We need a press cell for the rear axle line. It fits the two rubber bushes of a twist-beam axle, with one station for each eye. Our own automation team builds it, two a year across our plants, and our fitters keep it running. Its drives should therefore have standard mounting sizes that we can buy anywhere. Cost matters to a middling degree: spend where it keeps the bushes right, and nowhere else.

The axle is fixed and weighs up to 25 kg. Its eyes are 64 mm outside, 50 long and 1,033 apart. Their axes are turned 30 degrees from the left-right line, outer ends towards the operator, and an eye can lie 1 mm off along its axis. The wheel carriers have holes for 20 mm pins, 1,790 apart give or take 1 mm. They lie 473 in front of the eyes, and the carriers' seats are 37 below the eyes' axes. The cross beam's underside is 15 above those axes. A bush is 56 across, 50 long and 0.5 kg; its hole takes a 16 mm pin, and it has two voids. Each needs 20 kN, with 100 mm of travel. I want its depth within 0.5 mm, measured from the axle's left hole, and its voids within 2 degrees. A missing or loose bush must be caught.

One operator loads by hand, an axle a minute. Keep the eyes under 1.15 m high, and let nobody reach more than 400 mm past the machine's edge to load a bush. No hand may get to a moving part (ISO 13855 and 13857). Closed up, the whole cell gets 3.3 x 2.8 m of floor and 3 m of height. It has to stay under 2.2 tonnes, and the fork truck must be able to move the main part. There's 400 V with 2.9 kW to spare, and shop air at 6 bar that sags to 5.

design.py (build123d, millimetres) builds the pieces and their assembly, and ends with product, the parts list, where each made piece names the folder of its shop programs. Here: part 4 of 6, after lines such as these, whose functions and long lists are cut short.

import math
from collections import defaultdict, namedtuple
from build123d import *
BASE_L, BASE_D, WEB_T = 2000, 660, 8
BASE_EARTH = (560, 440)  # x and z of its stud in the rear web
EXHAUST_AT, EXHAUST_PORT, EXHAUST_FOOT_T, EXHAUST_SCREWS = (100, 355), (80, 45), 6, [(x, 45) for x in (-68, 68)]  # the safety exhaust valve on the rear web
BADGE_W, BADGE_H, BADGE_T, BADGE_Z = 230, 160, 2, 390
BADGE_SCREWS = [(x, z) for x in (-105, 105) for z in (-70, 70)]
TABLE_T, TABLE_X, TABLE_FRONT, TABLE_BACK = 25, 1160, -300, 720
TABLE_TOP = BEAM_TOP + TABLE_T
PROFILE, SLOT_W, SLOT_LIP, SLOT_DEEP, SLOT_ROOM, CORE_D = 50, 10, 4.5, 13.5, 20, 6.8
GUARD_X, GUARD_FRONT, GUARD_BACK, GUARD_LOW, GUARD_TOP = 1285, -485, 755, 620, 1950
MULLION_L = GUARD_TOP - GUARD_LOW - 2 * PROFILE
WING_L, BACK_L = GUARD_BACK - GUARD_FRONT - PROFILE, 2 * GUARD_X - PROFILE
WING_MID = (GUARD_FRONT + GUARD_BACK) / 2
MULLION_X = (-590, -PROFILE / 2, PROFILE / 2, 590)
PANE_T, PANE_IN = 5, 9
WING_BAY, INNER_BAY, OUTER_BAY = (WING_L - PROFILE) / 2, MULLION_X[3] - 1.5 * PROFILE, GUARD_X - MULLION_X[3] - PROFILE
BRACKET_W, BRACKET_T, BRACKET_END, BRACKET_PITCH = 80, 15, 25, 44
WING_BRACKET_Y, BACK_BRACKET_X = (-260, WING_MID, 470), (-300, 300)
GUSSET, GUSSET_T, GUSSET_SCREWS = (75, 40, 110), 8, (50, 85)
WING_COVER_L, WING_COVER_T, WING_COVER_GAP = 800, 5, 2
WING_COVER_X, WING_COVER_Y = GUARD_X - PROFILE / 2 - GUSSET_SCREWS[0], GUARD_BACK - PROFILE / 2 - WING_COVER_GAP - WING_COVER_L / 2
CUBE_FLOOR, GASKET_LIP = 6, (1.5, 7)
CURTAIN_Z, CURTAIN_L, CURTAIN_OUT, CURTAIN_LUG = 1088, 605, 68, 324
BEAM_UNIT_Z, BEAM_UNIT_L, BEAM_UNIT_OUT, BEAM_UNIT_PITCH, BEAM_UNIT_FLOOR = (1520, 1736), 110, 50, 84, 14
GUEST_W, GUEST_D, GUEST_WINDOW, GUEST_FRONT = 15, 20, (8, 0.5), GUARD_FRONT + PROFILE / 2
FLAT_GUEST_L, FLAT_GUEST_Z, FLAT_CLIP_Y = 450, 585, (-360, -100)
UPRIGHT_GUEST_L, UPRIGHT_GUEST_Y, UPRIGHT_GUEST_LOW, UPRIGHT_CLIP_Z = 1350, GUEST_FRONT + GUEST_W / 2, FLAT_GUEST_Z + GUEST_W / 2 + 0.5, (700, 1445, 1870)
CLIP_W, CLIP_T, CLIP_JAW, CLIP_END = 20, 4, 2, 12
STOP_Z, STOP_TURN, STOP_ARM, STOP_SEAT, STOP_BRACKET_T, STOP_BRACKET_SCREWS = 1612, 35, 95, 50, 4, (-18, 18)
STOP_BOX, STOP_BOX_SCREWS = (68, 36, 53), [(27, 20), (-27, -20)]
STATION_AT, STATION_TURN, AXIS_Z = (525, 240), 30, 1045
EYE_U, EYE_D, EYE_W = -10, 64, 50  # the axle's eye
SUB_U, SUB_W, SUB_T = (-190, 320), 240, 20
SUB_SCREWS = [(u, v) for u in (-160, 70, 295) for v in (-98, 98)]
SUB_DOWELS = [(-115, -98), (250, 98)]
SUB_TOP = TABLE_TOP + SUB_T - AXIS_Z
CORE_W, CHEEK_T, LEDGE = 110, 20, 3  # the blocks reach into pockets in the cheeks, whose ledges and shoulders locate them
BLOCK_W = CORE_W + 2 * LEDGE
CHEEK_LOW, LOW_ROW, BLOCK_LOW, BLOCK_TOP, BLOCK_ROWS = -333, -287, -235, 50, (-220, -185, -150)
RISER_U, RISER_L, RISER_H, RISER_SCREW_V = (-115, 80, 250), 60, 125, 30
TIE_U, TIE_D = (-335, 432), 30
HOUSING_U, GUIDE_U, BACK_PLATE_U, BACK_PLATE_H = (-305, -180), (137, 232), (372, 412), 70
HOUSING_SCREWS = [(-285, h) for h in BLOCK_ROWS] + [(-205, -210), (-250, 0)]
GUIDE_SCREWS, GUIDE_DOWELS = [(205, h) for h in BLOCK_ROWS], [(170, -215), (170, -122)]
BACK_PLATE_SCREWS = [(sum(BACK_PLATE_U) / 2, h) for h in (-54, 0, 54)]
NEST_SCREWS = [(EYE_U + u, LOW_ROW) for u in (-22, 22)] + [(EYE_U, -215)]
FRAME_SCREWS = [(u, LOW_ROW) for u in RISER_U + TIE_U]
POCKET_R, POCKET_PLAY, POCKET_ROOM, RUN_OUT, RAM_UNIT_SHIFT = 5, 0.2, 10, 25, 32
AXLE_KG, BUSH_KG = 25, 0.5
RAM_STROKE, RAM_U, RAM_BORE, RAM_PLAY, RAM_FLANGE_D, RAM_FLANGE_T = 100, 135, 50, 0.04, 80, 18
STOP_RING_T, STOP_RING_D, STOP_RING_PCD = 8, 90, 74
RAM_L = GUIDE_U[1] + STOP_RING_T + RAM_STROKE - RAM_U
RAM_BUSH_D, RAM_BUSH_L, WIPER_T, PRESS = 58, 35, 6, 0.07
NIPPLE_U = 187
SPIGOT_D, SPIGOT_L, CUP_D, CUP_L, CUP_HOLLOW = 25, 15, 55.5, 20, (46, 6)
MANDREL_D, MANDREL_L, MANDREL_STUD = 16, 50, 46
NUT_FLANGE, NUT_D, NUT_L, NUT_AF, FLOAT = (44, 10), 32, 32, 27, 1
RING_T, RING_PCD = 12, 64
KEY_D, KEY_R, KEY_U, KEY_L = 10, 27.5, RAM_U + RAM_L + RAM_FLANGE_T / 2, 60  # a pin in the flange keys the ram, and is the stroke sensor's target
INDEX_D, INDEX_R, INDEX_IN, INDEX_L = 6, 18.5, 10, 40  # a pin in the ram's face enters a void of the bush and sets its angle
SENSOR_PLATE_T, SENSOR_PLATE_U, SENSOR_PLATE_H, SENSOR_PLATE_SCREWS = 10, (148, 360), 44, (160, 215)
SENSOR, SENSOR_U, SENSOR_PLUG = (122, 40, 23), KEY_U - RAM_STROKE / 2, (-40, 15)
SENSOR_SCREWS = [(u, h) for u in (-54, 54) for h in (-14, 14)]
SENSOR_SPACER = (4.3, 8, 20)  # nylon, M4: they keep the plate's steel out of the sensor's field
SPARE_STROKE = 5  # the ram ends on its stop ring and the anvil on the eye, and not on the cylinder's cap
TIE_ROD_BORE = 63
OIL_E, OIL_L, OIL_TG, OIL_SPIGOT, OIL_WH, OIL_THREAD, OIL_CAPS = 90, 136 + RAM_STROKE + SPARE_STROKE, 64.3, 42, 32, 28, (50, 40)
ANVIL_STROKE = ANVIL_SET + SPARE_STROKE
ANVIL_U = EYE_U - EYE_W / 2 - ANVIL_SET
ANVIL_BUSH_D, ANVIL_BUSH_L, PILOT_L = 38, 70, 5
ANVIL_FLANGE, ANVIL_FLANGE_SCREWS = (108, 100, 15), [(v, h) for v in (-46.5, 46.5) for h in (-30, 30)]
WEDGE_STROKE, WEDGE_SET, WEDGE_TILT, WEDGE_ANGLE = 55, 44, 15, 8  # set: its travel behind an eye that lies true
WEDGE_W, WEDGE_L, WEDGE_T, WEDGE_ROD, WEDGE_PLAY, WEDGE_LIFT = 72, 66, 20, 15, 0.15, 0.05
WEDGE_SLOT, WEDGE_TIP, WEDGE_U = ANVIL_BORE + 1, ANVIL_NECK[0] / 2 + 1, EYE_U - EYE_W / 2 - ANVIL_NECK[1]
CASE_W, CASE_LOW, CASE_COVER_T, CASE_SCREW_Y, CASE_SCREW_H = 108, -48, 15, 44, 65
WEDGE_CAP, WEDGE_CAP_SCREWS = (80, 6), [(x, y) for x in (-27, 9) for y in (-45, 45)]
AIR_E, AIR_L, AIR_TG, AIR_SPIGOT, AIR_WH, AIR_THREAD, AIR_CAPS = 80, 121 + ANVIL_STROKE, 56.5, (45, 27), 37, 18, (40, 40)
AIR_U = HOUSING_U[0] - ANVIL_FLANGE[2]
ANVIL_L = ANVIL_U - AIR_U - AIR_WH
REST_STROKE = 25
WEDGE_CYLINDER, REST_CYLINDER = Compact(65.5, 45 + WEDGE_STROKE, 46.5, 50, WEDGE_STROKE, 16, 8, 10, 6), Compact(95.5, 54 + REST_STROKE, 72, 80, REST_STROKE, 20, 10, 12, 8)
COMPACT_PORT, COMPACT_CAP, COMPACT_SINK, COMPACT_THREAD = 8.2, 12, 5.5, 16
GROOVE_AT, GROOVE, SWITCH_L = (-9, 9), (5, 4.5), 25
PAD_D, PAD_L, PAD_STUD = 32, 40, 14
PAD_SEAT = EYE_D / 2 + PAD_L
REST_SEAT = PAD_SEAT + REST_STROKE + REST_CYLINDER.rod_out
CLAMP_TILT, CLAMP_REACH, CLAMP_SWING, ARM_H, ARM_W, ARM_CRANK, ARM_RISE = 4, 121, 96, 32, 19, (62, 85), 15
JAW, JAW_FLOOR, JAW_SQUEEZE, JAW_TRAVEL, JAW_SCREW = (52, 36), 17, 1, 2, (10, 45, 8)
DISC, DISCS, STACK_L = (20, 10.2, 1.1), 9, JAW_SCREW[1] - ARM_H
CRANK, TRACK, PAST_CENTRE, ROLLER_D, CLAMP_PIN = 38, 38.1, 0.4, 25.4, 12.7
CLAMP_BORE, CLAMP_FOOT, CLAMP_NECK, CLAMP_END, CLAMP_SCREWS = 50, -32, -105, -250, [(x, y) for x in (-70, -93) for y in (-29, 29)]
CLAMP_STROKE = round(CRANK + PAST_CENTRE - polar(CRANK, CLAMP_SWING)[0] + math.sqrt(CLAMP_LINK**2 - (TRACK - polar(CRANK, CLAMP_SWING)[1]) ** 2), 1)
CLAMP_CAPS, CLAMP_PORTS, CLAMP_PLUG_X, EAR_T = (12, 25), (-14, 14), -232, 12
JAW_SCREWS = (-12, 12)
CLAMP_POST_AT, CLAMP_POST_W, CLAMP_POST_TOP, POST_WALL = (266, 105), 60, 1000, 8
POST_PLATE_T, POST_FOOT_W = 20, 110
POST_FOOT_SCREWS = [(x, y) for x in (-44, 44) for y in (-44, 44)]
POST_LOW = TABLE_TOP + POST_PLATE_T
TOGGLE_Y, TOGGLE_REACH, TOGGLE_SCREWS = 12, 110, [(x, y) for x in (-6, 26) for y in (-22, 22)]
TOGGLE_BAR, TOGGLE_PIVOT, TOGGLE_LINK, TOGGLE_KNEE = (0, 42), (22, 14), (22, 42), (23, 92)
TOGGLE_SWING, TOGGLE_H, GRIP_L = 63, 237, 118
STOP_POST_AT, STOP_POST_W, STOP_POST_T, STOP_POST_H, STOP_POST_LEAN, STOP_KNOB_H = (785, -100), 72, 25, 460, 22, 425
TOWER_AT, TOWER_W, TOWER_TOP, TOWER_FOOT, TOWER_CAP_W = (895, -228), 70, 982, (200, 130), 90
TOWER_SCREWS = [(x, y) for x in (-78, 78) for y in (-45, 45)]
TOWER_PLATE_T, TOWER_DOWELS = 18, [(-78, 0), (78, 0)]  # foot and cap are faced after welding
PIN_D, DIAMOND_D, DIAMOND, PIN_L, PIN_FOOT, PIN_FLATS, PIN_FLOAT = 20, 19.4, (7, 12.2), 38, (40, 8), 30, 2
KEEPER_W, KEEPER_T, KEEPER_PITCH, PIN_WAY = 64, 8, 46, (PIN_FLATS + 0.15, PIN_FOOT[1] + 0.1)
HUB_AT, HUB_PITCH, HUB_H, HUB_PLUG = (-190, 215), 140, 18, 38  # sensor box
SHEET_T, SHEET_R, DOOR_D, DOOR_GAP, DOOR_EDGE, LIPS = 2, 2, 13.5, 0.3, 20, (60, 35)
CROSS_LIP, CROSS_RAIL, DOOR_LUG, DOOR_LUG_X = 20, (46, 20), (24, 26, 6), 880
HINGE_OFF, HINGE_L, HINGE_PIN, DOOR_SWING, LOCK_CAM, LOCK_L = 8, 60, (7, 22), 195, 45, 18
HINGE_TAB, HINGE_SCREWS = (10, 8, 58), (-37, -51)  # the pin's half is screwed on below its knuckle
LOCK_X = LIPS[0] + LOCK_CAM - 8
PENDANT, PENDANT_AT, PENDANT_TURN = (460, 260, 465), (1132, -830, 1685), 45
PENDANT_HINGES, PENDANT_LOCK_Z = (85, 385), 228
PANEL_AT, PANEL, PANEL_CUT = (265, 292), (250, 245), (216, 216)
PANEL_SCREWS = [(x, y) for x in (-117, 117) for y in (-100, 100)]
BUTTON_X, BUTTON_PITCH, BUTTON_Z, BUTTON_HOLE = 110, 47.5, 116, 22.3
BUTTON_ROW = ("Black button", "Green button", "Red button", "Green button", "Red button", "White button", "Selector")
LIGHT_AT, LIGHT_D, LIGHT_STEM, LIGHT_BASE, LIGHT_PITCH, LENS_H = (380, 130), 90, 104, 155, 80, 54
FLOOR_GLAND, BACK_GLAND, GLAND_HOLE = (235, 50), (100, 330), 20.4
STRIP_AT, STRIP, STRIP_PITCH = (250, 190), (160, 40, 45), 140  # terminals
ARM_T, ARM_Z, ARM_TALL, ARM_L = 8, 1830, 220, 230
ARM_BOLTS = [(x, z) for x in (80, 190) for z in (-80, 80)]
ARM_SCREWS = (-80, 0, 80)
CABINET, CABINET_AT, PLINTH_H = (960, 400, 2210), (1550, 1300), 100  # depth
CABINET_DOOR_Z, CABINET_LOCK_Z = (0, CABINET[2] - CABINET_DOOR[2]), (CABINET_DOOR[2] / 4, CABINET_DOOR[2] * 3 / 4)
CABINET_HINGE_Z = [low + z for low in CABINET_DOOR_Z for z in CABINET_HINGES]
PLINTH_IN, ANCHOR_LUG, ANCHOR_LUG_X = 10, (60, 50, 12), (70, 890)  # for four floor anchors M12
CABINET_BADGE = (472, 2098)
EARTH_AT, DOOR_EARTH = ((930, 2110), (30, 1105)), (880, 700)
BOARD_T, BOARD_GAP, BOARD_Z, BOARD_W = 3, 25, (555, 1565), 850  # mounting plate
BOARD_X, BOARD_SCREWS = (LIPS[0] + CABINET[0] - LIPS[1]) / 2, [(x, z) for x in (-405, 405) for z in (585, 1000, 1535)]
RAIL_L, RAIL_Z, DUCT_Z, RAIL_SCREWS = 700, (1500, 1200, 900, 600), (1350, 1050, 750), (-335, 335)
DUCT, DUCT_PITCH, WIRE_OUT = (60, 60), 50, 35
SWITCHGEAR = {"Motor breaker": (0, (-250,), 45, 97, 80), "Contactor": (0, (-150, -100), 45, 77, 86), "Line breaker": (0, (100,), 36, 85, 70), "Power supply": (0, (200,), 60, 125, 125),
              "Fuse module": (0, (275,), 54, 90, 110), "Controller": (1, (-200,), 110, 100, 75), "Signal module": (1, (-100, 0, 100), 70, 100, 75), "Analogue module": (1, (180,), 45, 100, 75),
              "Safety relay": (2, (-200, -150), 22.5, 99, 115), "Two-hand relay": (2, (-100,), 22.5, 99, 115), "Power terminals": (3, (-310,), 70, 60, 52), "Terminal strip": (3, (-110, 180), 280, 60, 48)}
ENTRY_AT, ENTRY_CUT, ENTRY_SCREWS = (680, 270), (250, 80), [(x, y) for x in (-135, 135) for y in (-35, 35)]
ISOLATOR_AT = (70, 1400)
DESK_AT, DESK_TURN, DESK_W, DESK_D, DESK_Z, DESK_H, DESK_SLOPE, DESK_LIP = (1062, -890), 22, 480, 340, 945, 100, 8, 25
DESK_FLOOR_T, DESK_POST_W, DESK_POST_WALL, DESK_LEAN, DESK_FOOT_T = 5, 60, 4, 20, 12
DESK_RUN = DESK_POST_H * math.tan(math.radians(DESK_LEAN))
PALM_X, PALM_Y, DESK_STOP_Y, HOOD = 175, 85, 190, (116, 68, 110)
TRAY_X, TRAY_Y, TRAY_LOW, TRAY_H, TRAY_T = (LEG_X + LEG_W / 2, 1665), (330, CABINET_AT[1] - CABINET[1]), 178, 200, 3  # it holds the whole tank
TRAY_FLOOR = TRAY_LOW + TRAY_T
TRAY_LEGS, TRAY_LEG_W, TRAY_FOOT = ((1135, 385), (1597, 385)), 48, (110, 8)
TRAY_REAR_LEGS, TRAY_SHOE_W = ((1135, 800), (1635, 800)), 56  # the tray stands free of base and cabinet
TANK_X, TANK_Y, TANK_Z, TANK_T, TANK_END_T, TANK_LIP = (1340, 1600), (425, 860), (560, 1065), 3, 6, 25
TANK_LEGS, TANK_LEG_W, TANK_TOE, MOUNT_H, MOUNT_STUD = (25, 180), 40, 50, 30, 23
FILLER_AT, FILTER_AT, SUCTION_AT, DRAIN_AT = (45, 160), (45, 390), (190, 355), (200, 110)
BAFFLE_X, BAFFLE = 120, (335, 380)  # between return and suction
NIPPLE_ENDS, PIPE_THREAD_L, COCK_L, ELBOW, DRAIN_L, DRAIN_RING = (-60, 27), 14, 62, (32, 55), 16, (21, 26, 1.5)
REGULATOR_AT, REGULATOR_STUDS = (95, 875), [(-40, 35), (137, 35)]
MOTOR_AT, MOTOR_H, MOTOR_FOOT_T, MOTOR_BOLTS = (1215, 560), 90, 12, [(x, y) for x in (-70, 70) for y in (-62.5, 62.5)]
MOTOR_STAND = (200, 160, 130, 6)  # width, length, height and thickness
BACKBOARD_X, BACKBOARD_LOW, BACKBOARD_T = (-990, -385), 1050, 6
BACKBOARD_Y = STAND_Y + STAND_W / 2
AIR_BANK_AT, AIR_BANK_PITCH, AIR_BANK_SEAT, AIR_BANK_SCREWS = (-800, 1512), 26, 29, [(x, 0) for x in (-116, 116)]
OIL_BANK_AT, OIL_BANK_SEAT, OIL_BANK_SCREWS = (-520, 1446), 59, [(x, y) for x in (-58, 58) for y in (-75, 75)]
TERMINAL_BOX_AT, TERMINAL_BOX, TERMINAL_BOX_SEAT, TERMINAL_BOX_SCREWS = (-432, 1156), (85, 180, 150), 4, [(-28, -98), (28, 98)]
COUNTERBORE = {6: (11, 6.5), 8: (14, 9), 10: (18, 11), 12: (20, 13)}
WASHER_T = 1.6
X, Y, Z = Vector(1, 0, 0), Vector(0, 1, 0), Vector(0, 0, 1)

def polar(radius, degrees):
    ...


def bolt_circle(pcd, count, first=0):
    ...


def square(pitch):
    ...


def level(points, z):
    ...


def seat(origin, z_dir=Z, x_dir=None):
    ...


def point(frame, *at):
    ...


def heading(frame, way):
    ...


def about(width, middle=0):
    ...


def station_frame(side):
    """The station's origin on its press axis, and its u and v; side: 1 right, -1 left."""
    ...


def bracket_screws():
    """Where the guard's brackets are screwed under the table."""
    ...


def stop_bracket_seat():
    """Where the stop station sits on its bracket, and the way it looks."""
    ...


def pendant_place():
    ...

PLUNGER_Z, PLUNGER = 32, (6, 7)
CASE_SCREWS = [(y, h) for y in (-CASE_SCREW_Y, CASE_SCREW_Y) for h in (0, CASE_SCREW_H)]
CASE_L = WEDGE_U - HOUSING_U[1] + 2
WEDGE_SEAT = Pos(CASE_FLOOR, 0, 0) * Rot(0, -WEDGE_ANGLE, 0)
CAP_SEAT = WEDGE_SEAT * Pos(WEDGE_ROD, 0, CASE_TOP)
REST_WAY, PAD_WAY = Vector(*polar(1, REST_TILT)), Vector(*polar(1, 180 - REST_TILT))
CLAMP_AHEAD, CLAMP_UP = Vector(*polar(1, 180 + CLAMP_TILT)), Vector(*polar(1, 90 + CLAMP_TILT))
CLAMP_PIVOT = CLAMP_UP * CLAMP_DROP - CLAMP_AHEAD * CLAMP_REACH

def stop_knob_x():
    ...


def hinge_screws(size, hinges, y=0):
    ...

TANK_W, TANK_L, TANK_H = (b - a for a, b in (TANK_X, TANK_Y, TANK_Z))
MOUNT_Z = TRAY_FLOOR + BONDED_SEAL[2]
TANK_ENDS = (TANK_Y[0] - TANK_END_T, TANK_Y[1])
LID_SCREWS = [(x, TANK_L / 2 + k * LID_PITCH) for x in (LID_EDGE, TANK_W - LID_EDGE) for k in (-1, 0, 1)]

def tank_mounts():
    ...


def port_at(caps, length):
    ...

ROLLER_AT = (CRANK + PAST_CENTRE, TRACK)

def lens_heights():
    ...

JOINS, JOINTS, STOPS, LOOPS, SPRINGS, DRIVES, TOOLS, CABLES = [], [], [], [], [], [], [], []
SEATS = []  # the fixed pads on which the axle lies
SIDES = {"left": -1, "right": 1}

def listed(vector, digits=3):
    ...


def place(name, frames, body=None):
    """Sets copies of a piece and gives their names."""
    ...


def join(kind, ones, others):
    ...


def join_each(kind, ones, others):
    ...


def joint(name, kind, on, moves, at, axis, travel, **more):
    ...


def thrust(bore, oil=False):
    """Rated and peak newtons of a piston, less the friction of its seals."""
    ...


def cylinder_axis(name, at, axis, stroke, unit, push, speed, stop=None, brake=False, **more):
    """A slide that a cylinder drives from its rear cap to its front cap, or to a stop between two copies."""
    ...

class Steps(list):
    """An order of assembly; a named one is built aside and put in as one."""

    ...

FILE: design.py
class Station:
    """One of the two stations: its frames, and where its hoses and leads begin."""

    def __init__(self, hand):
        self.hand, self.side = hand, SIDES[hand]
        self.origin, self.u, self.v = station_frame(self.side)
        self.lean = self.across(Vector(*polar(1, 90 + WEDGE_TILT)))
        self.rest_way = self.across(REST_WAY)
        self.press = seat(self.at(BACK_PLATE_U[1]), self.u, Z.cross(self.u))
        self.backing = seat(self.at(AIR_U), -self.u, self.u.cross(Z))
        self.case = seat(self.at(HOUSING_U[1]), self.lean, self.u)
        self.cap = self.case * CAP_SEAT
        self.slide = heading(self.cap, Z)
        self.locker = seat(point(self.cap, 0, 0, WEDGE_CAP[1] + WEDGE_CYLINDER.length), -self.slide, self.lean.cross(self.u))
        self.rest = seat(self.at(EYE_U) - self.rest_way * (REST_SEAT + REST_CYLINDER.length), self.rest_way, self.across(Z.cross(REST_WAY)))
        self.clamp = seat(self.at(EYE_U, CLAMP_PIVOT.X, CLAMP_PIVOT.Y), self.across(CLAMP_UP), self.across(CLAMP_AHEAD))
        self.sensor = seat(self.at(SENSOR_U, BLOCK_W / 2 + SENSOR_PLATE_T + SENSOR_SPACER[2]), self.v, self.u)
        self.hub = seat(self.at(*HUB_AT, TABLE_TOP - AXIS_Z), Z, self.u)

    def at(self, u, v=0, h=0):
        return self.origin + self.u * u + self.v * v + Z * h

    def across(self, way):
        return self.v * way.X + Z * way.Y

    def upright(self, u, h=0):
        return seat(self.at(u, 0, h), Z, self.u)

    def coaxial(self, u, way=1):
        return seat(self.at(u), self.u * way, self.v)

    def cheek_screws(self, steps, places, outs=None):
        for out in outs or (self.v, -self.v):
            steps.put("Cheek screw", [seat(self.at(u, 0, h) + out * (CORE_W / 2 + CHEEK_T - COUNTERBORE[10][1]), out) for u, h in places], out, 50)

    def lower_in(self, order, unit, screws, shift=0):
        """A unit is lowered between the cheeks onto its ledges, which carry it while it is screwed; shift: its last move, outward."""
        order.mount(unit, path=[listed(self.u * -shift)] * bool(shift) + [listed(Z * 450)])
        self.cheek_screws(order, screws)

    def ports(self):
        """The seats of each cylinder's two fittings."""
        below = lambda frame, side, places: [frame * seat((0, -side / 2, z), -Y) for z in places]
        compact = lambda frame, size: below(frame, size.side, (COMPACT_PORT, size.length - COMPACT_PORT))
        return {"ram": below(self.press, OIL_E, port_at(OIL_CAPS, OIL_L)), "anvil": below(self.backing, AIR_E, port_at(AIR_CAPS, AIR_L)), "wedge": compact(self.locker, WEDGE_CYLINDER),
                "rest": compact(self.rest, REST_CYLINDER), "clamp": [self.clamp * seat((CLAMP_END, y, TRACK), -X) for y in CLAMP_PORTS]}

    def switches(self):
        """The seats of each air cylinder's two switches: one where its piston is drawn in, one where it stands at work"""
        grooved = lambda frame, size, side, spare=0: [frame * Pos(side * (size.side - GROOVE[1]) / 2, y, z) for y, z in zip(GROOVE_AT, (COMPACT_CAP, size.length - COMPACT_CAP - SWITCH_L - spare))]
        return {"anvil": [seat(self.at(AIR_U - z), -self.u, self.v.cross(-self.u)) for z in (AIR_CAPS[0] + 20 + SPARE_STROKE, AIR_L - AIR_CAPS[1] - 20)],
                "wedge": grooved(self.locker, WEDGE_CYLINDER, self.side, WEDGE_STROKE - WEDGE_SET), "rest": grooved(self.rest, REST_CYLINDER, -1)}

    def cylinder(self, steps, what, frame, way=None, travel=0, switch=None):
        """A cylinder as it is sold: body, piston with its rod, and switches."""
        key = "ram" if what == "Press" else what.lower()
        unit = place(f"{what} cylinder", [frame]) + place(f"{what} piston", [frame], f"{self.hand} {key}")
        steps.bring(unit + (place(switch, self.switches()[key]) if switch else []), way, travel)
        return unit

    def fittings(self, steps, key, name):
        seats = self.ports()[key]
        steps.put(name, seats, heading(seats[0], Z), 25)

    def build_ram(self, order, cheeks):
        u, body, steps = self.u, f"{self.hand} ram", Steps(f"{self.hand} ram unit")
        guide = steps.put("Ram guide", [self.upright(GUIDE_U[0])])
        join("press", guide, steps.put("Ram bush", [self.coaxial(GUIDE_U[0] + WIPER_T)], -u, 60) + steps.put("Ram bush", [self.coaxial(GUIDE_U[1] - RAM_BUSH_L)], u, 60))
        join("press", guide, steps.put("Ram wiper", [self.coaxial(GUIDE_U[0])], -u, 20))
        ring = steps.put("Stop ring", [self.coaxial(GUIDE_U[1])], u, 20)
        steps.screws("Countersunk", 5, 20, [self.at(GUIDE_U[1] + STOP_RING_T, v, h) for v, h in bolt_circle(STOP_RING_PCD, 4, 45)], u)
        ram = steps.put("Ram", [self.coaxial(RAM_U)], u, 150, body)
        join("press", ram, steps.put("Key pin", [seat(self.at(KEY_U, KEY_R), self.v)], self.v, 30, body) + steps.put("Index pin", [seat(self.at(RAM_U + INDEX_IN, INDEX_R), -u)], -u, 30, body))
        steps.put("Grease nipple", [Pos(self.at(NIPPLE_U, 0, BLOCK_TOP))], Z, 20)
        flange = RAM_U + RAM_L + RAM_FLANGE_T
        steps.put("Coupling nut", [self.coaxial(flange - NUT_FLANGE[1])], u, 30, body)
        steps.put("Coupling ring", [self.coaxial(flange)], u, 40, body)
        steps.screws("Cap", 6, 20, [self.at(flange + RING_T - COUNTERBORE[6][1], v, h) for v, h in bolt_circle(RING_PCD, 4, 45)], u, body)
        steps.put("Press cup", [self.coaxial(RAM_U)], -u, 50, body)
        nose = seat(self.at(RAM_U - CUP_L + CUP_HOLLOW[1]), -u, Z)
        mandrel = steps.put("Mandrel", [nose], -u, 70, body)
        join("press", mandrel, steps.put("Ball plunger", [nose * seat((MANDREL_D / 2 - 0.6, 0, PLUNGER_Z), X)], Z, 20, body))
        back = BLOCK_W / 2 + SENSOR_PLATE_T
        steps.put("Sensor plate", [seat(self.at(SENSOR_U, BLOCK_W / 2), self.v, u)], self.v, 20)
        steps.screws("Cap", 6, 25, [self.at(at, back) for at in SENSOR_PLATE_SCREWS], self.v)
        steps.put("Sensor spacer", [self.sensor * Pos(*at, -SENSOR_SPACER[2]) for at in SENSOR_SCREWS], self.v, 20)
        steps.put("Ram sensor", [self.sensor], self.v, 20)
        steps.screws("Cap", 4, 50, [point(self.sensor, *at, SENSOR[2]) for at in SENSOR_SCREWS], self.v)
        drive = Steps(f"{self.hand} press drive")
        drive.put("Cylinder plate", [self.upright(BACK_PLATE_U[0])])
        unit = self.cylinder(drive, "Press", self.press, u, 90)
        drive.screws("Cap", 12, 45, [self.at(BACK_PLATE_U[0] + COUNTERBORE[12][1], v, h) for v, h in square(OIL_TG)], -u, deep=13)
        self.fittings(drive, "ram", "Oil fitting")
        self.lower_in(order, drive, BACK_PLATE_SCREWS)
        self.lower_in(order, steps, GUIDE_SCREWS, RAM_UNIT_SHIFT)  # the coupling nut is run onto the rod as the unit slides back
        for cheek_copy, out in zip(cheeks, (self.v, -self.v)):
            join("press", [cheek_copy] + guide, order.put("Guide dowel", [seat(self.at(at, 0, h) + out * (CORE_W / 2 + CHEEK_T), -out) for at, h in GUIDE_DOWELS], out, 60))
        cylinder_axis(body, self.at(RAM_U), -u, RAM_STROKE, unit, thrust(TIE_ROD_BORE, oil=True), 25, ram + ring, brake=True)  # the brake is a pilot-operated check valve
        TOOLS.append({"on": mandrel[0], "at": listed(self.at(RAM_U - CUP_L - EYE_W / 2)), "payload_kg": BUSH_KG})

    def build_anvil(self, order):
        u, steps = self.u, Steps(f"{self.hand} anvil unit")
        anvil, wedge = f"{self.hand} anvil", f"{self.hand} wedge"
        housing = steps.put("Anvil housing", [self.upright(HOUSING_U[0])])
        join("press", housing, steps.put("Anvil bush", [self.coaxial(HOUSING_U[1] + PILOT_L - ANVIL_BUSH_L)], u, 90))
        drive = Steps(f"{self.hand} anvil drive")
        unit = self.cylinder(drive, "Anvil", self.backing, switch="Anvil switch")
        drive.put("Anvil flange", [seat(self.at(HOUSING_U[0]), -u, self.v)], u, 60)
        drive.screws("Countersunk", 8, 30, [self.at(HOUSING_U[0], v, h) for v, h in square(AIR_TG)], u)
        self.fittings(drive, "anvil", "Large air fitting")
        steps.mount(drive, -u, 60)
        steps.screws("Cap", 6, 30, [self.at(AIR_U, v, h) for v, h in ANVIL_FLANGE_SCREWS], -u)
        steps.put("Wedge case", [self.case], u, 30)
        steps.put("Wedge cover", [self.case * Pos(CASE_L, 0, 0)], u, 50)
        for length, row in ((100, 0), (25, CASE_SCREW_H)):
            steps.screws("Cap", 8, length, [point(self.case, CASE_L + CASE_COVER_T - COUNTERBORE[8][1], y, h) for y, h in CASE_SCREWS if h == row], u, deep=9)
        steps.put("Anvil", [self.coaxial(ANVIL_U, -1)], u, 220, anvil)
        steps.put("Anvil screw", [self.coaxial(ANVIL_U - ANVIL_L)], u, 230, anvil)
        cylinder_axis(anvil, self.at(ANVIL_U), u, ANVIL_STROKE, unit, thrust(TIE_ROD_BORE), 100)
        lock, size, up = Steps(f"{self.hand} wedge unit"), WEDGE_CYLINDER, self.slide
        unit = self.cylinder(lock, "Wedge", self.locker, switch="Wedge switch")
        lock.put("Wedge cap", [self.cap], -up, 30)
        lock.screws("Cap", size.screw, size.length, [point(self.locker, *at, COMPACT_SINK) for at in square(size.pitch)], up)
        lock.put("Rod stud", [self.locker * Pos(0, 0, size.length + size.rod_out + 15)], -up, 30, wedge)
        lock.put("Wedge", [self.case * WEDGE_SEAT * seat((WEDGE_LIFT, 0, WEDGE_TIP), X, Z)], -up, 30, wedge)
        self.fittings(lock, "wedge", "Small air fitting")
        steps.mount(lock, up, 100)
        steps.screws("Cap", 6, 16, [point(self.cap, *at, WEDGE_CAP[1]) for at in WEDGE_CAP_SCREWS], up)
        cylinder_axis(wedge, self.cap.position, -up, WEDGE_STROKE, unit, thrust(size.bore), 100, after={anvil: ANVIL_STROKE})
        self.lower_in(order, steps, HOUSING_SCREWS)

    def build_nest(self, order):
        steps, hand, clamp = Steps(f"{self.hand} nest unit"), self.hand, self.clamp
        eye, up, pad_way = self.at(EYE_U), self.across(CLAMP_UP), self.across(PAD_WAY)
        nest, size = steps.put("Nest", [seat(eye, self.v.cross(Z), self.v)]), REST_CYLINDER
        join("press", nest, steps.put("Rest bush", [seat(eye - self.rest_way * REST_SEAT, self.rest_way)], -self.rest_way, 70))
        fixed = steps.put("Rest pad", [seat(eye - pad_way * PAD_SEAT, pad_way, self.u)], pad_way, 120)
        rest = Steps(f"{hand} rest unit")
        unit = self.cylinder(rest, "Rest", self.rest, switch="Rest switch")
        pad = rest.put("Rest pad", [self.rest * Pos(0, 0, size.length + size.rod_out)], self.rest_way, 30, f"{hand} rest")
        self.fittings(rest, "rest", "Small air fitting")
        steps.mount(rest, -self.rest_way, 100)
        steps.screws("Cap", size.screw, 90, [point(self.rest, *at, COMPACT_SINK) for at in square(size.pitch)], -self.rest_way)
        cylinder_axis(f"{hand} rest", eye, self.rest_way, REST_STROKE, unit, thrust(size.bore), 100)
        TOOLS.append({"on": pad[0], "at": listed(eye - self.rest_way * REST_STROKE), "payload_kg": AXLE_KG / 2})
        SEATS.extend(fixed)
        piston, link, arm, jaw = (f"{hand} clamp{part}" for part in ("", " link", " arm", " jaw"))
        unit = place("Clamp barrel", [clamp]) + place("Clamp piston", [clamp], piston)
        lever = place("Clamp arm", [clamp], arm)
        steps.bring(unit + place("Clamp head", [clamp]) + place("Clamp link", [clamp], link) + lever, up, 100)
        steps.screws("Cap", 8, 30, [point(clamp, x, y, CLAMP_FOOT + EAR_T) for x, y in CLAMP_SCREWS], up, deep=90)
        floor, sprung = clamp * Pos(CLAMP_REACH, 0, ARM_RISE - ARM_H / 2 - STACK_L), Steps(f"{hand} sprung jaw")
        guides = [floor * Pos(x, 0, 0) for x in JAW_SCREWS]
        face = sprung.put("Clamp jaw", [floor], body=jaw)
        for copy, guide in zip(sprung.put("Jaw spring", guides, up, 20, jaw), guides):
            SPRINGS.append({"copy": copy, "from": [jaw, listed(guide.position)], "to": [arm, listed(point(guide, 0, 0, STACK_L))]})
        steps.mount(sprung, self.u, 80)
        heads = steps.put("Jaw screw", guides, up, 80, jaw)
        self.fittings(steps, "clamp", "Small air fitting")
        self.lower_in(order, steps, NEST_SCREWS)
        pins, roller = -heading(clamp, Y), point(clamp, ROLLER_AT[0], 0, TRACK)
        cylinder_axis(piston, roller, -heading(clamp, X), CLAMP_STROKE, unit, thrust(CLAMP_BORE), 80)
        joint(arm, "hinge", "frame", arm, clamp.position, pins, None)
        joint(link, "hinge", arm, link, point(clamp, CRANK, 0, 0), pins, None)
        joint(jaw, "slide", arm, jaw, floor.position, up, JAW_TRAVEL)
        STOPS.extend({"joint": jaw, "at": at, "between": pair + lever} for at, pair in ((0, heads[:1]), (JAW_TRAVEL, face)))
        LOOPS.append({"between": [link, piston], "at": listed(roller), "axis": listed(pins, 6)})

    def build(self, order):
        steps, u, v = Steps(f"{self.hand} station"), self.u, self.v
        plate = steps.put("Sub-plate", [self.upright(0, SUB_TOP - SUB_T)])
        steps.put("Riser", [self.upright(at, SUB_TOP) for at in RISER_U], Z, 50)
        steps.screws("Countersunk", 12, 40, [self.at(at, s * RISER_SCREW_V, SUB_TOP - SUB_T) for at in RISER_U for s in (-1, 1)], -Z)
        cheek_at = lambda out: seat(self.origin + out * ((CORE_W + CHEEK_T) / 2), u.cross(Z), u)
        cheek_name = lambda out: "Cheek A" if out.dot(u.cross(Z)) > 0 else "Cheek B"
        cheeks = steps.put(cheek_name(v), [cheek_at(v)], v, 100)  # it hangs on the risers by the ends of its pockets
        self.cheek_screws(steps, [(at, LOW_ROW) for at in RISER_U], [v])
        steps.put("Tie bar", [seat(self.at(at, BLOCK_W / 2, LOW_ROW), -v) for at in TIE_U], -v, 50)
        self.cheek_screws(steps, [(at, LOW_ROW) for at in TIE_U], [v])
        cheeks += steps.put(cheek_name(-v), [cheek_at(-v)], -v, 100)
        self.cheek_screws(steps, FRAME_SCREWS, [-v])  # half a turn slack until the units are in
        self.build_ram(steps, cheeks)
        self.build_anvil(steps)
        self.build_nest(steps)
        order.mount(steps, Z, 100)
        join("press", plate + ["Table-1"], order.put("Dowel", [seat(self.at(at, self.side * off, SUB_TOP), -Z) for at, off in SUB_DOWELS], Z, 50))
        for side in (-1, 1):
            order.put("Cap screw M12x40", [Pos(self.at(*at, SUB_TOP)) for at in SUB_SCREWS if at[1] * side > 0], path=[listed(Z * 55), listed(v * (side * SUB_W))])
        order.put("Sensor box", [self.hub], Z, 50)
        order.screws("Cap", 5, 25, [point(self.hub, x, 0, HUB_H) for x in about(HUB_PITCH)], Z, deep=HUB_PLUG)


def build_posts(order, hand):
    side = SIDES[hand]

    def weldment(what, at, foot, screws, stem, stem_at, top=None, thick=POST_PLATE_T, dowels=()):
        steps, base = Steps(f"{hand} {what}"), Pos(side * at[0], at[1], TABLE_TOP)
        low = steps.put(foot, [base])
        column = steps.put(stem, [base * Pos(0, 0, thick) * stem_at], Z, 50)
        join("weld", column, low + (steps.put(top[0], [Pos(side * at[0], at[1], top[1])], Z, 50) if top else []))
        order.mount(steps, Z, 50)
        if dowels:
            join("press", low + ["Table-1"], order.put("Dowel", [base * seat((*p, thick), -Z) for p in dowels], Z, 50))
        order.screws("Cap", 10, 40, [point(base, *p, thick) for p in screws], Z)
        return Vector(side * at[0], at[1], top[1] + thick if top else POST_LOW)

    head = weldment("clamp post", CLAMP_POST_AT, "Post foot", POST_FOOT_SCREWS, "Clamp post", Pos(), ("Post head", CLAMP_POST_TOP))
    SEATS.extend(order.put("Rest pad", [Pos(head + Y * (TOGGLE_Y - TOGGLE_REACH))], Z, 30))
    order.put("Clamp riser", [Pos(head)], Z, 30)
    toggle = seat(head + Vector(0, TOGGLE_Y, PAD_L), Z, -Y)
    handle, link, bar = (f"{hand} {part}" for part in ("handle", "toggle link", "toggle bar"))
    base, lever = place("Toggle base", [toggle]), place("Toggle handle", [toggle], handle)
    order.bring(base + lever + place("Toggle grip", [toggle], handle) + place("Toggle link", [toggle], link) + place("Toggle bar", [toggle], bar), Z, 50)
    order.screws("Cap", 6, 55, [point(toggle, *p, 3) for p in TOGGLE_SCREWS], Z)
    pin = lambda at: point(toggle, at[0], 0, at[1])
    joint(handle, "hinge", "frame", handle, pin(TOGGLE_PIVOT), -X, TOGGLE_SWING, holds_by=lever + base)  # past centre, against the base's lug
    joint(link, "hinge", handle, link, pin(TOGGLE_KNEE), -X, None)
    joint(bar, "hinge", "frame", bar, pin(TOGGLE_BAR), -X, None)
    LOOPS.append({"between": [link, bar], "at": listed(pin(TOGGLE_LINK)), "axis": [-1, 0, 0]})
    STOPS.extend({"joint": handle, "at": at, "between": lever + base} for at in (0, TOGGLE_SWING))
    stop = weldment("stop post", STOP_POST_AT, "Post foot", POST_FOOT_SCREWS, "Stop post", seat((0, 0, 0), -Y * side, X * side)) + Vector(side * stop_knob_x(), -STOP_POST_T / 2, STOP_KNOB_H)
    screw = Steps(f"{hand} stop screw")
    screw.put("Star knob" if side > 0 else "Stop bolt", [seat(stop - Y * 10, -Y)])
    screw.put("Nut M10", [seat(stop, -Y)], Y, 70)
    order.mount(screw, -Y, 70)
    cap = weldment("tower", TOWER_AT, "Tower foot", TOWER_SCREWS, "Tower", Pos(), ("Tower cap", TOWER_TOP), TOWER_PLATE_T, TOWER_DOWELS)
    name, d, body = *(("Locating pin", PIN_D) if side < 0 else ("Diamond pin", DIAMOND_D)), f"{hand} pin"
    pair = order.put(name, [Pos(cap - Z * PIN_WAY[1])], Z, 20, body) + order.put("Pin keeper", [Pos(cap)], Z, 40)
    order.screws("Countersunk", 6, 16, [cap + Vector(*at, KEEPER_T) for at in square(KEEPER_PITCH)], Z)
    ends = [round(end, 2) for end in about(PIN_D + 2 * PIN_FLOAT - d)]
    joint(body, "slide", "frame", body, cap, Y, None, range=ends, holds_by="load")
    STOPS.extend({"joint": body, "at": end, "between": pair} for end in ends)

def build_guard(order):
    half, low, top = PROFILE / 2, GUARD_LOW + PROFILE / 2, GUARD_TOP - PROFILE / 2
    sunk, posts_low = half - SLOT_DEEP, GUARD_LOW + PROFILE
    wing_posts = [Vector(side * GUARD_X, WING_MID) for side in SIDES.values()]
    back_posts = [Vector(x, GUARD_BACK) for x in MULLION_X]
    corners = [Vector(side * GUARD_X, GUARD_BACK) for side in SIDES.values()]
    floor = half - CUBE_FLOOR
    guard = Steps("guard")

    def ring(z, out):
        """Back rail, corner cubes and wing rails at one height; out: the way their cross screws look."""
        steps = Steps("lower rails" if out.Z < 0 else "upper rails")
        steps.put("Back rail", [seat((-BACK_L / 2, GUARD_BACK, z), X, out)])
        for x in BACK_BRACKET_X if out.Z < 0 else ():
            steps.put("Hammer nut M8", [seat((x, GUARD_BACK, GUARD_LOW + SLOT_LIP), -Z, X)], X * math.copysign(1, x), BACK_L / 2)
        for side, corner in zip(SIDES.values(), corners):
            inward, at = -X * side, corner + Z * z
            steps.put("Corner cube", [seat(at, -out, inward if inward.cross(-Y).dot(-out) > 0 else -Y)], -inward, 30)
            steps.screws("Cap", 8, 25, [at + inward * floor], -inward, deep=PROFILE)
            steps.put("Wing rail", [seat((corner.X, GUARD_FRONT + half, z), Y, out)], -Y, 30)
            steps.screws("Cap", 8, 25, [at - Y * floor], Y, deep=PROFILE)
        return steps

    def screw_down(z, out):
        guard.screws("Cap", 8, 60, [at + Z * z + out * sunk for at in wing_posts + back_posts], out, deep=SLOT_DEEP)
        guard.screws("Cap", 8, 25, [at + Z * z - out * floor for at in corners], out, deep=PROFILE)

    lower = ring(low, -Z)
    bolted = WING_BRACKET_Y[::2]  # the middle bracket holds by its gusset
    for y in bolted[::-1]:
        lower.put("Hammer nut M8", [seat((x, y, GUARD_LOW + SLOT_LIP), -Z, Y) for x in (-GUARD_X, GUARD_X)], -Y, y - GUARD_FRONT)
    for y in FLAT_CLIP_Y[::-1]:
        lower.put("Hammer nut M6", [seat((side * (GUARD_X - half + SLOT_LIP), y, low), -X * side, Y) for side in SIDES.values()], -Y, y - GUARD_FRONT)
    guard.mount(lower)
    for at in corners + wing_posts + back_posts:
        guard.put("Mullion", [Pos(at + Z * posts_low)], Z, 30)
    screw_down(low, -Z)
    gussets = [seat((side * (GUARD_X - half), WING_MID, GUARD_LOW + WING_COVER_T), Z, -X * side) for side in SIDES.values()]
    for frame in gussets:
        guard.hammer_nuts(8, [point(frame, 0, 0, GUSSET_SCREWS[1])], heading(frame, X))
    guard.put("Front post", [seat((side * GUARD_X, GUARD_FRONT, GUARD_LOW), Z, -Y) for side in SIDES.values()], -Y, 30)
    guard.screws("Cap", 8, 60, [(side * GUARD_X, GUARD_FRONT - sunk, low) for side in SIDES.values()], -Y, deep=SLOT_DEEP)
    for side in SIDES.values():
        bays = [("Wing pane", Vector(side * GUARD_X, WING_MID + s * (WING_BAY + PROFILE) / 2), Y, WING_BAY) for s in (-1, 1)]
        bays += [("Inner pane", Vector(side * (PROFILE + INNER_BAY / 2), GUARD_BACK), X, INNER_BAY), ("Outer pane", Vector(side * (BACK_L - OUTER_BAY) / 2, GUARD_BACK), X, OUTER_BAY)]
        for name, middle, along, bay in bays:
            gaskets = guard.put("Pane gasket", [seat(middle + along * (s * bay / 2) + Z * posts_low, Z, along * -s) for s in (-1, 1)], Z, MULLION_L + 70)
            join("clamp", gaskets, guard.put(name, [seat(middle + Z * (posts_low - SLOT_DEEP) - along.cross(Z) * (PANE_T / 2), along.cross(Z), along)], Z, MULLION_L + 90))
    guard.mount(ring(top, Z), Z, 70)
    screw_down(top, Z)
    guard.screws("Cap", 8, 60, [(side * GUARD_X, GUARD_FRONT - sunk, top) for side in SIDES.values()], -Y, deep=SLOT_DEEP)
    under = GUARD_LOW - BRACKET_T
    order.put("Wing bracket", [seat((side * (TABLE_X - BRACKET_END), y, under), Z, X * side) for side in SIDES.values() for y in WING_BRACKET_Y], -Z, 30)
    order.put("Back bracket", [seat((x, TABLE_BACK - BRACKET_END, under), Z, Y) for x in BACK_BRACKET_X], -Z, 30)
    order.screws("Cap", 8, 30, level(bracket_screws(), under), -Z)
    order.mount(guard, Z, 1000)
    order.screws("Cap", 8, 25, [(x, y, under) for x in (-GUARD_X, GUARD_X) for y in bolted] + [(x, GUARD_BACK, under) for x in BACK_BRACKET_X], -Z)
    order.put("Wing cover", [Pos(side * WING_COVER_X, WING_COVER_Y, GUARD_LOW) for side in SIDES.values()], Z, GUARD_TOP)
    order.screws("Cap", 8, 20, [(side * WING_COVER_X, WING_BRACKET_Y[2], GUARD_LOW + WING_COVER_T) for side in SIDES.values()], Z, deep=PROFILE)
    order.put("Gusset", gussets, Z, GUARD_TOP)
    for frame in gussets:
        order.screws("Cap", 8, 25, [point(frame, GUSSET_SCREWS[0], 0, GUSSET_T)], Z, deep=GUSSET[2])
        order.screws("Cap", 8, 20, [point(frame, GUSSET_T, 0, GUSSET_SCREWS[1])], heading(frame, X), deep=GUSSET[0])
    for side in SIDES.values():
        out, face = -X * side, side * (GUARD_X - half)
        on_post = lambda z: Vector(face, GUARD_FRONT, z)
        lugs = [on_post(z) for z in about(2 * CURTAIN_LUG, CURTAIN_Z)]
        units = [on_post(z) for middle in BEAM_UNIT_Z for z in about(BEAM_UNIT_PITCH, middle)]
        stop = [on_post(STOP_Z + z) for z in STOP_BRACKET_SCREWS if side > 0]
        post_clips, rail_clips = [on_post(z) for z in UPRIGHT_CLIP_Z], [Vector(face, y, low) for y in FLAT_CLIP_Y]
        order.hammer_nuts(6, lugs + units + stop + post_clips, out)
        frame = seat(on_post(CURTAIN_Z), out, Z.cross(out))
        order.bring(place("Light curtain", [frame]) + place("Curtain window", [frame]), out, 30)
        order.screws("Cap", 6, 16, [at + out * 4 for at in lugs], out)
        order.put("Beam unit", [seat(on_post(z), out, Z.cross(out)) for z in BEAM_UNIT_Z], out, 30)
        order.screws("Cap", 6, 25, [at + out * BEAM_UNIT_FLOOR for at in units], out, deep=BEAM_UNIT_OUT)
        flat = place("Flat curtain guest", [seat((face, GUEST_FRONT, FLAT_GUEST_Z), out, Y.cross(out))])
        order.bring(flat + place("Flat guest clip", [seat((face, y, FLAT_GUEST_Z), out, Z) for y in FLAT_CLIP_Y]), out, 30)
        order.screws("Cap", 6, 16, [at + out * CLIP_T for at in rail_clips], out)
        upright = place("Upright curtain guest", [seat((face, UPRIGHT_GUEST_Y, UPRIGHT_GUEST_LOW), out, Z.cross(out))])
        order.bring(upright + place("Upright guest clip", [seat((face, UPRIGHT_GUEST_Y, z), out, -Y) for z in UPRIGHT_CLIP_Z]), path=[listed(out * 100), [0, -200, 0]])
        order.screws("Cap", 6, 16, [at + out * CLIP_T for at in post_clips], out)
    order.put("Stop bracket", [Pos(STOP_BRACKET_AT)], -X, 30)
    order.screws("Cap", 6, 16, [STOP_BRACKET_AT + Z * z for z in STOP_BRACKET_SCREWS], -X, deep=150)
    out = heading(STOP_FRAME, Z)
    order.put("Stop box", [STOP_FRAME], out, 30)
    order.screws("Cap", 4, 8, [point(STOP_FRAME, *at, 4) for at in STOP_BOX_SCREWS], out, deep=STOP_BOX[1])
    order.bring(place("Stop lid", [STOP_FRAME]) + place("Stop head", [STOP_FRAME * Pos(0, 0, STOP_BOX[2])]), out, 30)


STOP_BRACKET_AT = Vector(GUARD_X - PROFILE / 2 - STOP_BRACKET_T, GUARD_FRONT, STOP_Z)
STOP_FRAME = Pos(STOP_BRACKET_AT) * seat(*stop_bracket_seat()) * Pos(0, 0, STOP_BRACKET_T)
CABINET_FRAME = Location((*CABINET_AT, PLINTH_H), (0, 0, 180))
BOARD_FRAME = CABINET_FRAME * seat((BOARD_X, CABINET[1] - SHEET_T - BOARD_GAP, 0), -Y, X)
ENTRY_FRAME = CABINET_FRAME * seat((ENTRY_AT[0], CABINET[1], ENTRY_AT[1]), Y, -X)
EARTH_FRAMES = [CABINET_FRAME * seat((x, CABINET[1] - SHEET_T, z), -Y, X) for x, z in EARTH_AT]
DOOR_EARTH_FRAMES = [CABINET_FRAME * seat((DOOR_EARTH[0], SHEET_T - DOOR_D, low + DOOR_EARTH[1]), Y, -X) for low in CABINET_DOOR_Z]
BASE_EARTH_FRAME = seat((BASE_EARTH[0], BASE_D, BASE_EARTH[1]), Y, -X)
ISOLATOR_FRAME = CABINET_FRAME * seat((0, *ISOLATOR_AT), -X, -Y)
DESK_FRAME = Location((*DESK_AT, DESK_Z), (0, 0, -DESK_TURN))
DESK_POST_FRAME = DESK_FRAME * Location((0, DESK_RUN, DESK_FOOT_T - DESK_Z), (DESK_LEAN, 0, 0))
DESK_DEVICES = {"left palm": (-PALM_X, PALM_Y), "right palm": (PALM_X, PALM_Y), "stop": (0, DESK_STOP_Y)}
TANK_FRAME = Pos(TANK_X[0], TANK_Y[0], TANK_Z[0])
REGULATOR_FRAME = seat((TANK_X[0] + REGULATOR_AT[0], TANK_ENDS[0], REGULATOR_AT[1]), -Y, X)
MOTOR_FRAME = Pos(*MOTOR_AT, TRAY_FLOOR + MOTOR_STAND[2])
VALVE_FRAME = TANK_FRAME * Pos(*SUCTION_AT, NIPPLE_ENDS[0] + PIPE_THREAD_L - COCK_L / 2)
EXHAUST_FRAME = seat((EXHAUST_AT[0], BASE_D, EXHAUST_AT[1]), Y, -X)


def on_valve_panel(at):
    return seat((at[0], BACKBOARD_Y, at[1]), -Y, X)


def on_door_face(frame, x, z):
    return frame * seat((x, -DOOR_D, z), -Y, X)


def close_housing(steps, sheets, frame, size, floor, roof, lip):
    plates = steps.put(floor, [frame], -Z, 30) + steps.put(roof, [frame * Pos(0, 0, size[2] - SHEET_T)], Z, 30)
    lips = steps.put(lip, [frame * seat((LIPS[0], SHEET_T, z), -Y, X) for z in (SHEET_T, size[2] - SHEET_T - CROSS_LIP)], -heading(frame, Y), 30)
    join("weld", sheets, plates)  # TIG
    join_each("weld", plates, lips)
    return plates


class Door(Steps):
    """A door with its seal and locks, built aside; jambs: the sheets that it shuts on and that it hangs on."""

    def __init__(self, name, housing, frame, size, hinges, locks, jambs, lug=False):
        super().__init__(f"{name} door leaf")
        self.body, self.frame, self.out = f"{name} door", frame, -heading(frame, Y)
        self.heads = [point(frame, at) for at in hinge_screws(size, hinges, -HINGE_TAB[1])]
        self.seats = [frame * Pos(size[0] - DOOR_EDGE + HINGE_OFF, -HINGE_OFF, z) for z in hinges]
        names, face = [f"{name} lock", f"{name} second lock"][: len(locks)], frame * seat((LIPS[0] - DOOR_EDGE, -DOOR_D, size[2]), Y, X)
        leaf = self.put(f"{housing} door", [face], body=self.body)
        join("weld", leaf, self.put("Hinge socket", self.seats, heading(frame, X), 30, self.body))
        if lug:
            join("weld", leaf, self.put("Door lug", [frame * Pos(DOOR_LUG_X, SHEET_T - DOOR_D, size[2] - SHEET_T - CROSS_LIP - 2)], -self.out, 30, self.body))
        join("glue", leaf, self.put(f"{housing} seal", [face], -self.out, 40, self.body))
        joint(self.body, "hinge", "frame", self.body, self.seats[0].position, Z, DOOR_SWING, after={lock: 90 for lock in names}, holds_by="hand")
        STOPS.extend({"joint": self.body, "at": angle, "between": leaf + [jamb]} for angle, jamb in zip((0, DOOR_SWING), jambs))
        for lock, z in zip(names, locks):
            at = on_door_face(frame, LOCK_X, z)
            barrel, plug = place("Lock barrel", [at], self.body), place("Lock plug", [at], lock)
            self.bring(barrel + plug, self.out, 40)
            self.put("Lock nut", [at * Pos(0, 0, -SHEET_T - 3)], -self.out, 30, self.body)
            self.put("Lock cam", [at], -self.out, 20, lock)
            joint(lock, "hinge", self.body, lock, at.position, self.out, 90, holds_by=plug + barrel)

    def hang(self, order):
        """It is shimmed in its opening with the cam behind the lip; the hinges' lower halves are fitted to it there."""
        order.mount(self, path=[listed(heading(self.frame, X) * 10), listed(self.out * 150)])
        order.put("Hinge pin", self.seats, path=[listed(Z * -(HINGE_PIN[1] + 2)), listed(self.out * 150)])
        order.screws("Button", 4, 16, self.heads, self.out)


def build_pendant(order):
    frame, steps = pendant_place(), Steps("pendant")
    back = heading(frame, Y)
    shell = steps.put("Pendant shell", [frame])
    steps.clinch_nuts(4, shell, [point(frame, at) for at in hinge_screws(PENDANT, PENDANT_HINGES, SHEET_T)], back, heading(frame, X) * -60)
    close_housing(steps, shell, frame, PENDANT, "Pendant floor", "Pendant roof", "Pendant lip")
    light = frame * Pos(*LIGHT_AT, PENDANT[2])
    lenses = [place(f"{colour} lens", [light * Pos(0, 0, z)])[0] for colour, z in zip(("Green", "Amber", "Red"), lens_heights())]
    steps.bring(place("Stack light", [light]) + lenses, Z, 30)
    steps.put("Light nut", [light * Pos(0, 0, -SHEET_T - 6)], -Z, 20)
    steps.put("Pendant terminals", [frame * Pos(*STRIP_AT, SHEET_T)], path=[[0, 0, 2 * CROSS_LIP], listed(back * -300)])
    steps.screws("Button", 5, 8, [point(frame, x, STRIP_AT[1], 0) for x in about(STRIP_PITCH, STRIP_AT[0])], -Z)
    for gland, inward in ((frame * seat(FLOOR_GLAND, -Z), 20), (frame * seat((BACK_GLAND[0], PENDANT[1], BACK_GLAND[1]), Y), 300)):
        steps.put("Cable gland", [gland], heading(gland, Z), 30)
        steps.put("Gland nut", [gland * seat((0, 0, -SHEET_T), -Z)], -heading(gland, Z), inward)
    post = Vector(GUARD_X + PROFILE / 2, GUARD_FRONT, ARM_Z)
    order.hammer_nuts(8, [post + Z * z for z in ARM_SCREWS], X)
    order.put("Pendant arm", [Pos(post)], X, 30)
    order.screws("Cap", 8, 20, [post + Vector(ARM_T, 0, z) for z in ARM_SCREWS], X)
    order.mount(steps, -back, 300)
    bolts = [point(frame, x, PENDANT[1], ARM_Z - PENDANT_AT[2] + z) for x, z in ARM_BOLTS]
    order.screws("Cap", 8, 20, [at + back * ARM_T for at in bolts], back)
    order.nuts(8, [at - back * SHEET_T for at in bolts], -back)
    door, body = Door("pendant", "Pendant", frame, PENDANT, PENDANT_HINGES, [PENDANT_LOCK_Z], 2 * shell), "pendant door"
    panel = on_door_face(frame, *PANEL_AT)
    door.bring([place(name, [panel], body)[0] for name in ("Operator panel", "Display", "Function keys", "Number keys")], -back, 100)
    door.nuts(4, [point(panel, *at, -SHEET_T) for at in PANEL_SCREWS], back, body=body)
    for k, name in enumerate(BUTTON_ROW):
        button = on_door_face(frame, BUTTON_X + k * BUTTON_PITCH, BUTTON_Z)
        door.bring([place(part, [button], body)[0] for part in ("Button holder", "Button label", name)], -back, 30)
        door.put("Button contacts", [button * Pos(0, 0, -SHEET_T)], back, 20, body)
    door.hang(order)


def build_cabinet(order):
    frame, steps, board, depth = CABINET_FRAME, Steps("cabinet"), Steps("switchgear"), CABINET[1]
    hinge_side = steps.put("Cabinet hinge side", [frame])
    steps.clinch_nuts(4, hinge_side, [point(frame, at) for at in hinge_screws(CABINET, CABINET_HINGE_Z, SHEET_T)], -Y, X * 60)
    wall = steps.put("Cabinet wall", [frame], -Y, 30)
    sides = steps.put("Cabinet lock side", [frame], Y, 30) + hinge_side
    join("weld", wall, sides)
    plates = close_housing(steps, wall + sides, frame, CABINET, "Cabinet end", "Cabinet end", "Cabinet lip")
    join("weld", sides, steps.put("Cross rail", [frame * seat((LIPS[0], 0, CABINET[2] / 2), Y, X)], Y, 40))
    plinth = steps.put("Plinth", [frame * Pos(PLINTH_IN, PLINTH_IN, -PLINTH_H)], -Z, 30)
    join("weld", plates[:1], plinth)
    for y, way in ((PLINTH_IN, -1), (depth - PLINTH_IN, 1)):
        join("weld", plinth, steps.put("Anchor lug", [frame * seat((x, y, -PLINTH_H), Z, X * way) for x in ANCHOR_LUG_X], -Y * way, 30))
    badge = frame * seat((CABINET_BADGE[0], depth, CABINET_BADGE[1]), Y, -X)
    steps.put("Makers plate", [badge], -Y, 30)
    steps.screws("Button", 4, 8, [point(badge, *at, BADGE_T) for at in BADGE_SCREWS], -Y)
    steps.nuts(4, [point(badge, *at, -SHEET_T) for at in BADGE_SCREWS], Y, depth)
    for earth, inward in zip(EARTH_FRAMES, (60, -60)):
        steps.earth_stud(earth, SHEET_T, ahead=[[0, 30, 0], [inward, 0, -100], [0, depth, 0]])
    steps.put("Entry plate", [ENTRY_FRAME], -Y, 30)
    steps.screws("Cap", 6, 20, [point(ENTRY_FRAME, *at, 10) for at in ENTRY_SCREWS], -Y)
    steps.nuts(6, [point(ENTRY_FRAME, *at, -SHEET_T) for at in ENTRY_SCREWS], Y)
    steps.put("Standoff", [BOARD_FRAME * Pos(*at, -BOARD_GAP) for at in BOARD_SCREWS], Y, depth)
    steps.put("Wall screw", [BOARD_FRAME * seat((*at, -BOARD_GAP - SHEET_T), -Z) for at in BOARD_SCREWS], -Y, 25)
    board.clinch_nuts(5, board.put("Mounting plate", [BOARD_FRAME]), [point(BOARD_FRAME, x, z, 0) for x in RAIL_SCREWS for z in RAIL_Z + DUCT_Z], -Y, Y * -20)
    on_board = lambda x, z: BOARD_FRAME * Pos(x, z, BOARD_T)
    rails = board.put("DIN rail", [on_board(0, z) for z in RAIL_Z], Y, 30)
    board.put("Wiring duct", [on_board(0, z) for z in DUCT_Z], Y, 30)
    board.screws("Button", 5, 8, [point(on_board(x, z), 0, 0, 1 + (z in DUCT_Z)) for x in RAIL_SCREWS for z in RAIL_Z + DUCT_Z], Y, deep=DUCT[1])
    for name, (row, places, *_) in SWITCHGEAR.items():
        for x in places:
            join("snap", rails[row : row + 1], board.put(name, [on_board(x, RAIL_Z[row])], Y, 30))
    board.put("Duct cover", [on_board(0, z) for z in DUCT_Z], Y, 30)
    steps.mount(board, path=[[0, 30, 0], [0, 0, CABINET[2] / 2 + CROSS_RAIL[0] - BOARD_Z[0]], [0, depth, 0]])  # through the upper opening
    steps.screws("Button", 6, 10, [point(BOARD_FRAME, *at, BOARD_T) for at in BOARD_SCREWS], Y, deep=depth)
    steps.put("Isolator handle", [ISOLATOR_FRAME], X, 30)
    steps.put("Isolator", [ISOLATOR_FRAME * Pos(0, 0, -SHEET_T)], path=[[-100, 0, 0], [0, depth / 2, 0]])
    order.mount(steps, Y, 500)
    return sides


def build_power_pack(order):
    tray = Steps("tray")
    pan_copy = tray.put("Tray", [Pos(TRAY_X[0], TRAY_Y[0], TRAY_LOW)])
    stand = tray.put("Motor stand", [MOTOR_FRAME], Z, TRAY_H)
    join("weld", pan_copy, stand)
    join("weld", stand, tray.put("Motor stud", [MOTOR_FRAME * Pos(*at) for at in MOTOR_BOLTS], Z, 30))  # by capacitor discharge
    for places, foot in ((TRAY_LEGS, "Tray foot"), (TRAY_REAR_LEGS, "Tray shoe")):
        legs = tray.put("Tray leg", [Pos(*at, TRAY_FOOT[1]) for at in places], -Z, 30)
        join("weld", pan_copy, legs)
        join_each("weld", legs, tray.put(foot, [Pos(*at, 0) for at in places], -Z, 30))
    order.mount(tray, X, 700)
    order.put("Bonded seal", [Pos(*at, TRAY_FLOOR) for at in tank_mounts()], Z, 20)
    tank = Steps("tank")
    floor = tank.put("Tank floor", [TANK_FRAME])
    sides = []
    for hand, frame in zip(SIDES, (TANK_FRAME, TANK_FRAME * Location((TANK_W, TANK_L), 180))):
        wall, inward = Steps(f"{hand} tank side"), heading(frame, X)
        sides += wall.put("Tank side", [frame])
        wall.clinch_nuts(6, sides[-1:], [point(frame, *at, TANK_H - TANK_T) for at in LID_SCREWS[:3]], -Z, inward * 40)
        tank.mount(wall, -inward, 50)
    ends = [tank.put("Tank end", [Pos(TANK_X[0], y, TANK_Z[0])], way, 80)[0] for y, way in zip(TANK_ENDS, (-Y, Y))]
    join("weld", floor, sides + ends + tank.put("Suction nipple", [TANK_FRAME * Pos(*SUCTION_AT)], -Z, 50))
    join("weld", sides, ends)
    join("weld", floor + ends[1:], tank.put("Tank baffle", [TANK_FRAME * seat((BAFFLE_X, TANK_L - BAFFLE[0], TANK_T), X, Y)], Z, TANK_H))
    drain = TANK_FRAME * seat(DRAIN_AT, -Z)
    join("weld", floor, tank.put("Drain socket", [drain], -Z, 30))
    tank.put("Sealing ring", [drain * Pos(0, 0, DRAIN_L)], -Z, 20)
    tank.put("Drain plug", [drain * Pos(0, 0, DRAIN_L + DRAIN_RING[2])], -Z, 30)
    tank.put("Strainer", [TANK_FRAME * Pos(*SUCTION_AT, NIPPLE_ENDS[1] - PIPE_THREAD_L)], Z, TANK_H)
    valve = place("Suction lever", [VALVE_FRAME], "suction valve") + place("Suction valve", [VALVE_FRAME])
    tank.bring(valve, -Z, 30)
    joint("suction valve", "hinge", "frame", "suction valve", VALVE_FRAME.position, -X, 90, holds_by=valve)
    tank.put("Suction elbow", [VALVE_FRAME * Pos(0, 0, -COCK_L / 2)], -Z, 30)
    join("weld", ends[:1], tank.put("Weld stud", [REGULATOR_FRAME * Pos(*at) for at in REGULATOR_STUDS], -Y, 30))  # by capacitor discharge
    lid = TANK_FRAME * Pos(0, 0, TANK_H)
    tank.put("Tank lid", [lid], Z, 30)
    tank.screws("Button", 6, 16, [point(lid, *at, TANK_END_T) for at in LID_SCREWS], Z)
    tank.put("Filler", [lid * Pos(*FILLER_AT, TANK_END_T)], Z, 170)
    tank.put("Return filter", [lid * Pos(*FILTER_AT, TANK_END_T)], Z, 420)
    tank.put("Rubber mount", [Pos(*at, MOUNT_Z) for at in tank_mounts()], -Z, 40)
    tank.put("Nut M8", [Pos(*at, MOUNT_Z + MOUNT_H + TANK_END_T) for at in tank_mounts()], path=[[0, 0, MOUNT_STUD], [TANK_LEG_W, 0, 0], [0, 0, -100]])
    tank.bring([place(name, [REGULATOR_FRAME])[0] for name in ("Regulator strap", "Filter regulator", "Lock-out valve")], -Y, 30)
    tank.put("Washer", [REGULATOR_FRAME * Pos(*at, 3) for at in REGULATOR_STUDS], -Y, 25)
    tank.nuts(6, [point(REGULATOR_FRAME, *at, 3 + WASHER_T) for at in REGULATOR_STUDS], -Y)
    order.mount(tank, path=[[0, 0, TRAY_H + 30], [400, 0, 0]])
    order.nuts(8, level(tank_mounts(), TRAY_LOW), -Z)
    forward = [0, -1100, 0]  # motor and pump are changed from the front, under the guard, with the tank in place and its suction valve shut
    lift, off_tray = TRAY_H - TRAY_T - MOTOR_STAND[2] + 1, -500  # in front of the tray they go down again, to pass under the flat guest
    order.put("Motor pump", [MOTOR_FRAME], path=[[0, 0, lift], [0, off_tray, 0], [0, 0, -lift], [0, forward[1] - off_tray, 0]])
    for x, y in MOTOR_BOLTS:
        order.put("Nut M8", [MOTOR_FRAME * Pos(x, y, MOTOR_FOOT_T)], path=[[0, 0, 11], [math.copysign(32, x), 0, 0], [0, 0, 50], forward])


def build_valves(order):
    for name, at, screws, thick in (("Air valves", AIR_BANK_AT, AIR_BANK_SCREWS, AIR_BANK_SEAT), ("Oil valves", OIL_BANK_AT, OIL_BANK_SCREWS, OIL_BANK_SEAT),
                                    ("Terminal box", TERMINAL_BOX_AT, TERMINAL_BOX_SCREWS, TERMINAL_BOX_SEAT)):
        order.put(name, [on_valve_panel(at)], -Y, 100)
        order.screws("Cap", 6, thick + BACKBOARD_T, [point(on_valve_panel(at), *p, thick) for p in screws], -Y, deep=TERMINAL_BOX[2])
    order.put("Exhaust valve", [EXHAUST_FRAME], Y, 100)
    order.screws("Cap", 6, 16, [point(EXHAUST_FRAME, *at, EXHAUST_FOOT_T) for at in EXHAUST_SCREWS], Y, deep=2 * EXHAUST_PORT[1])
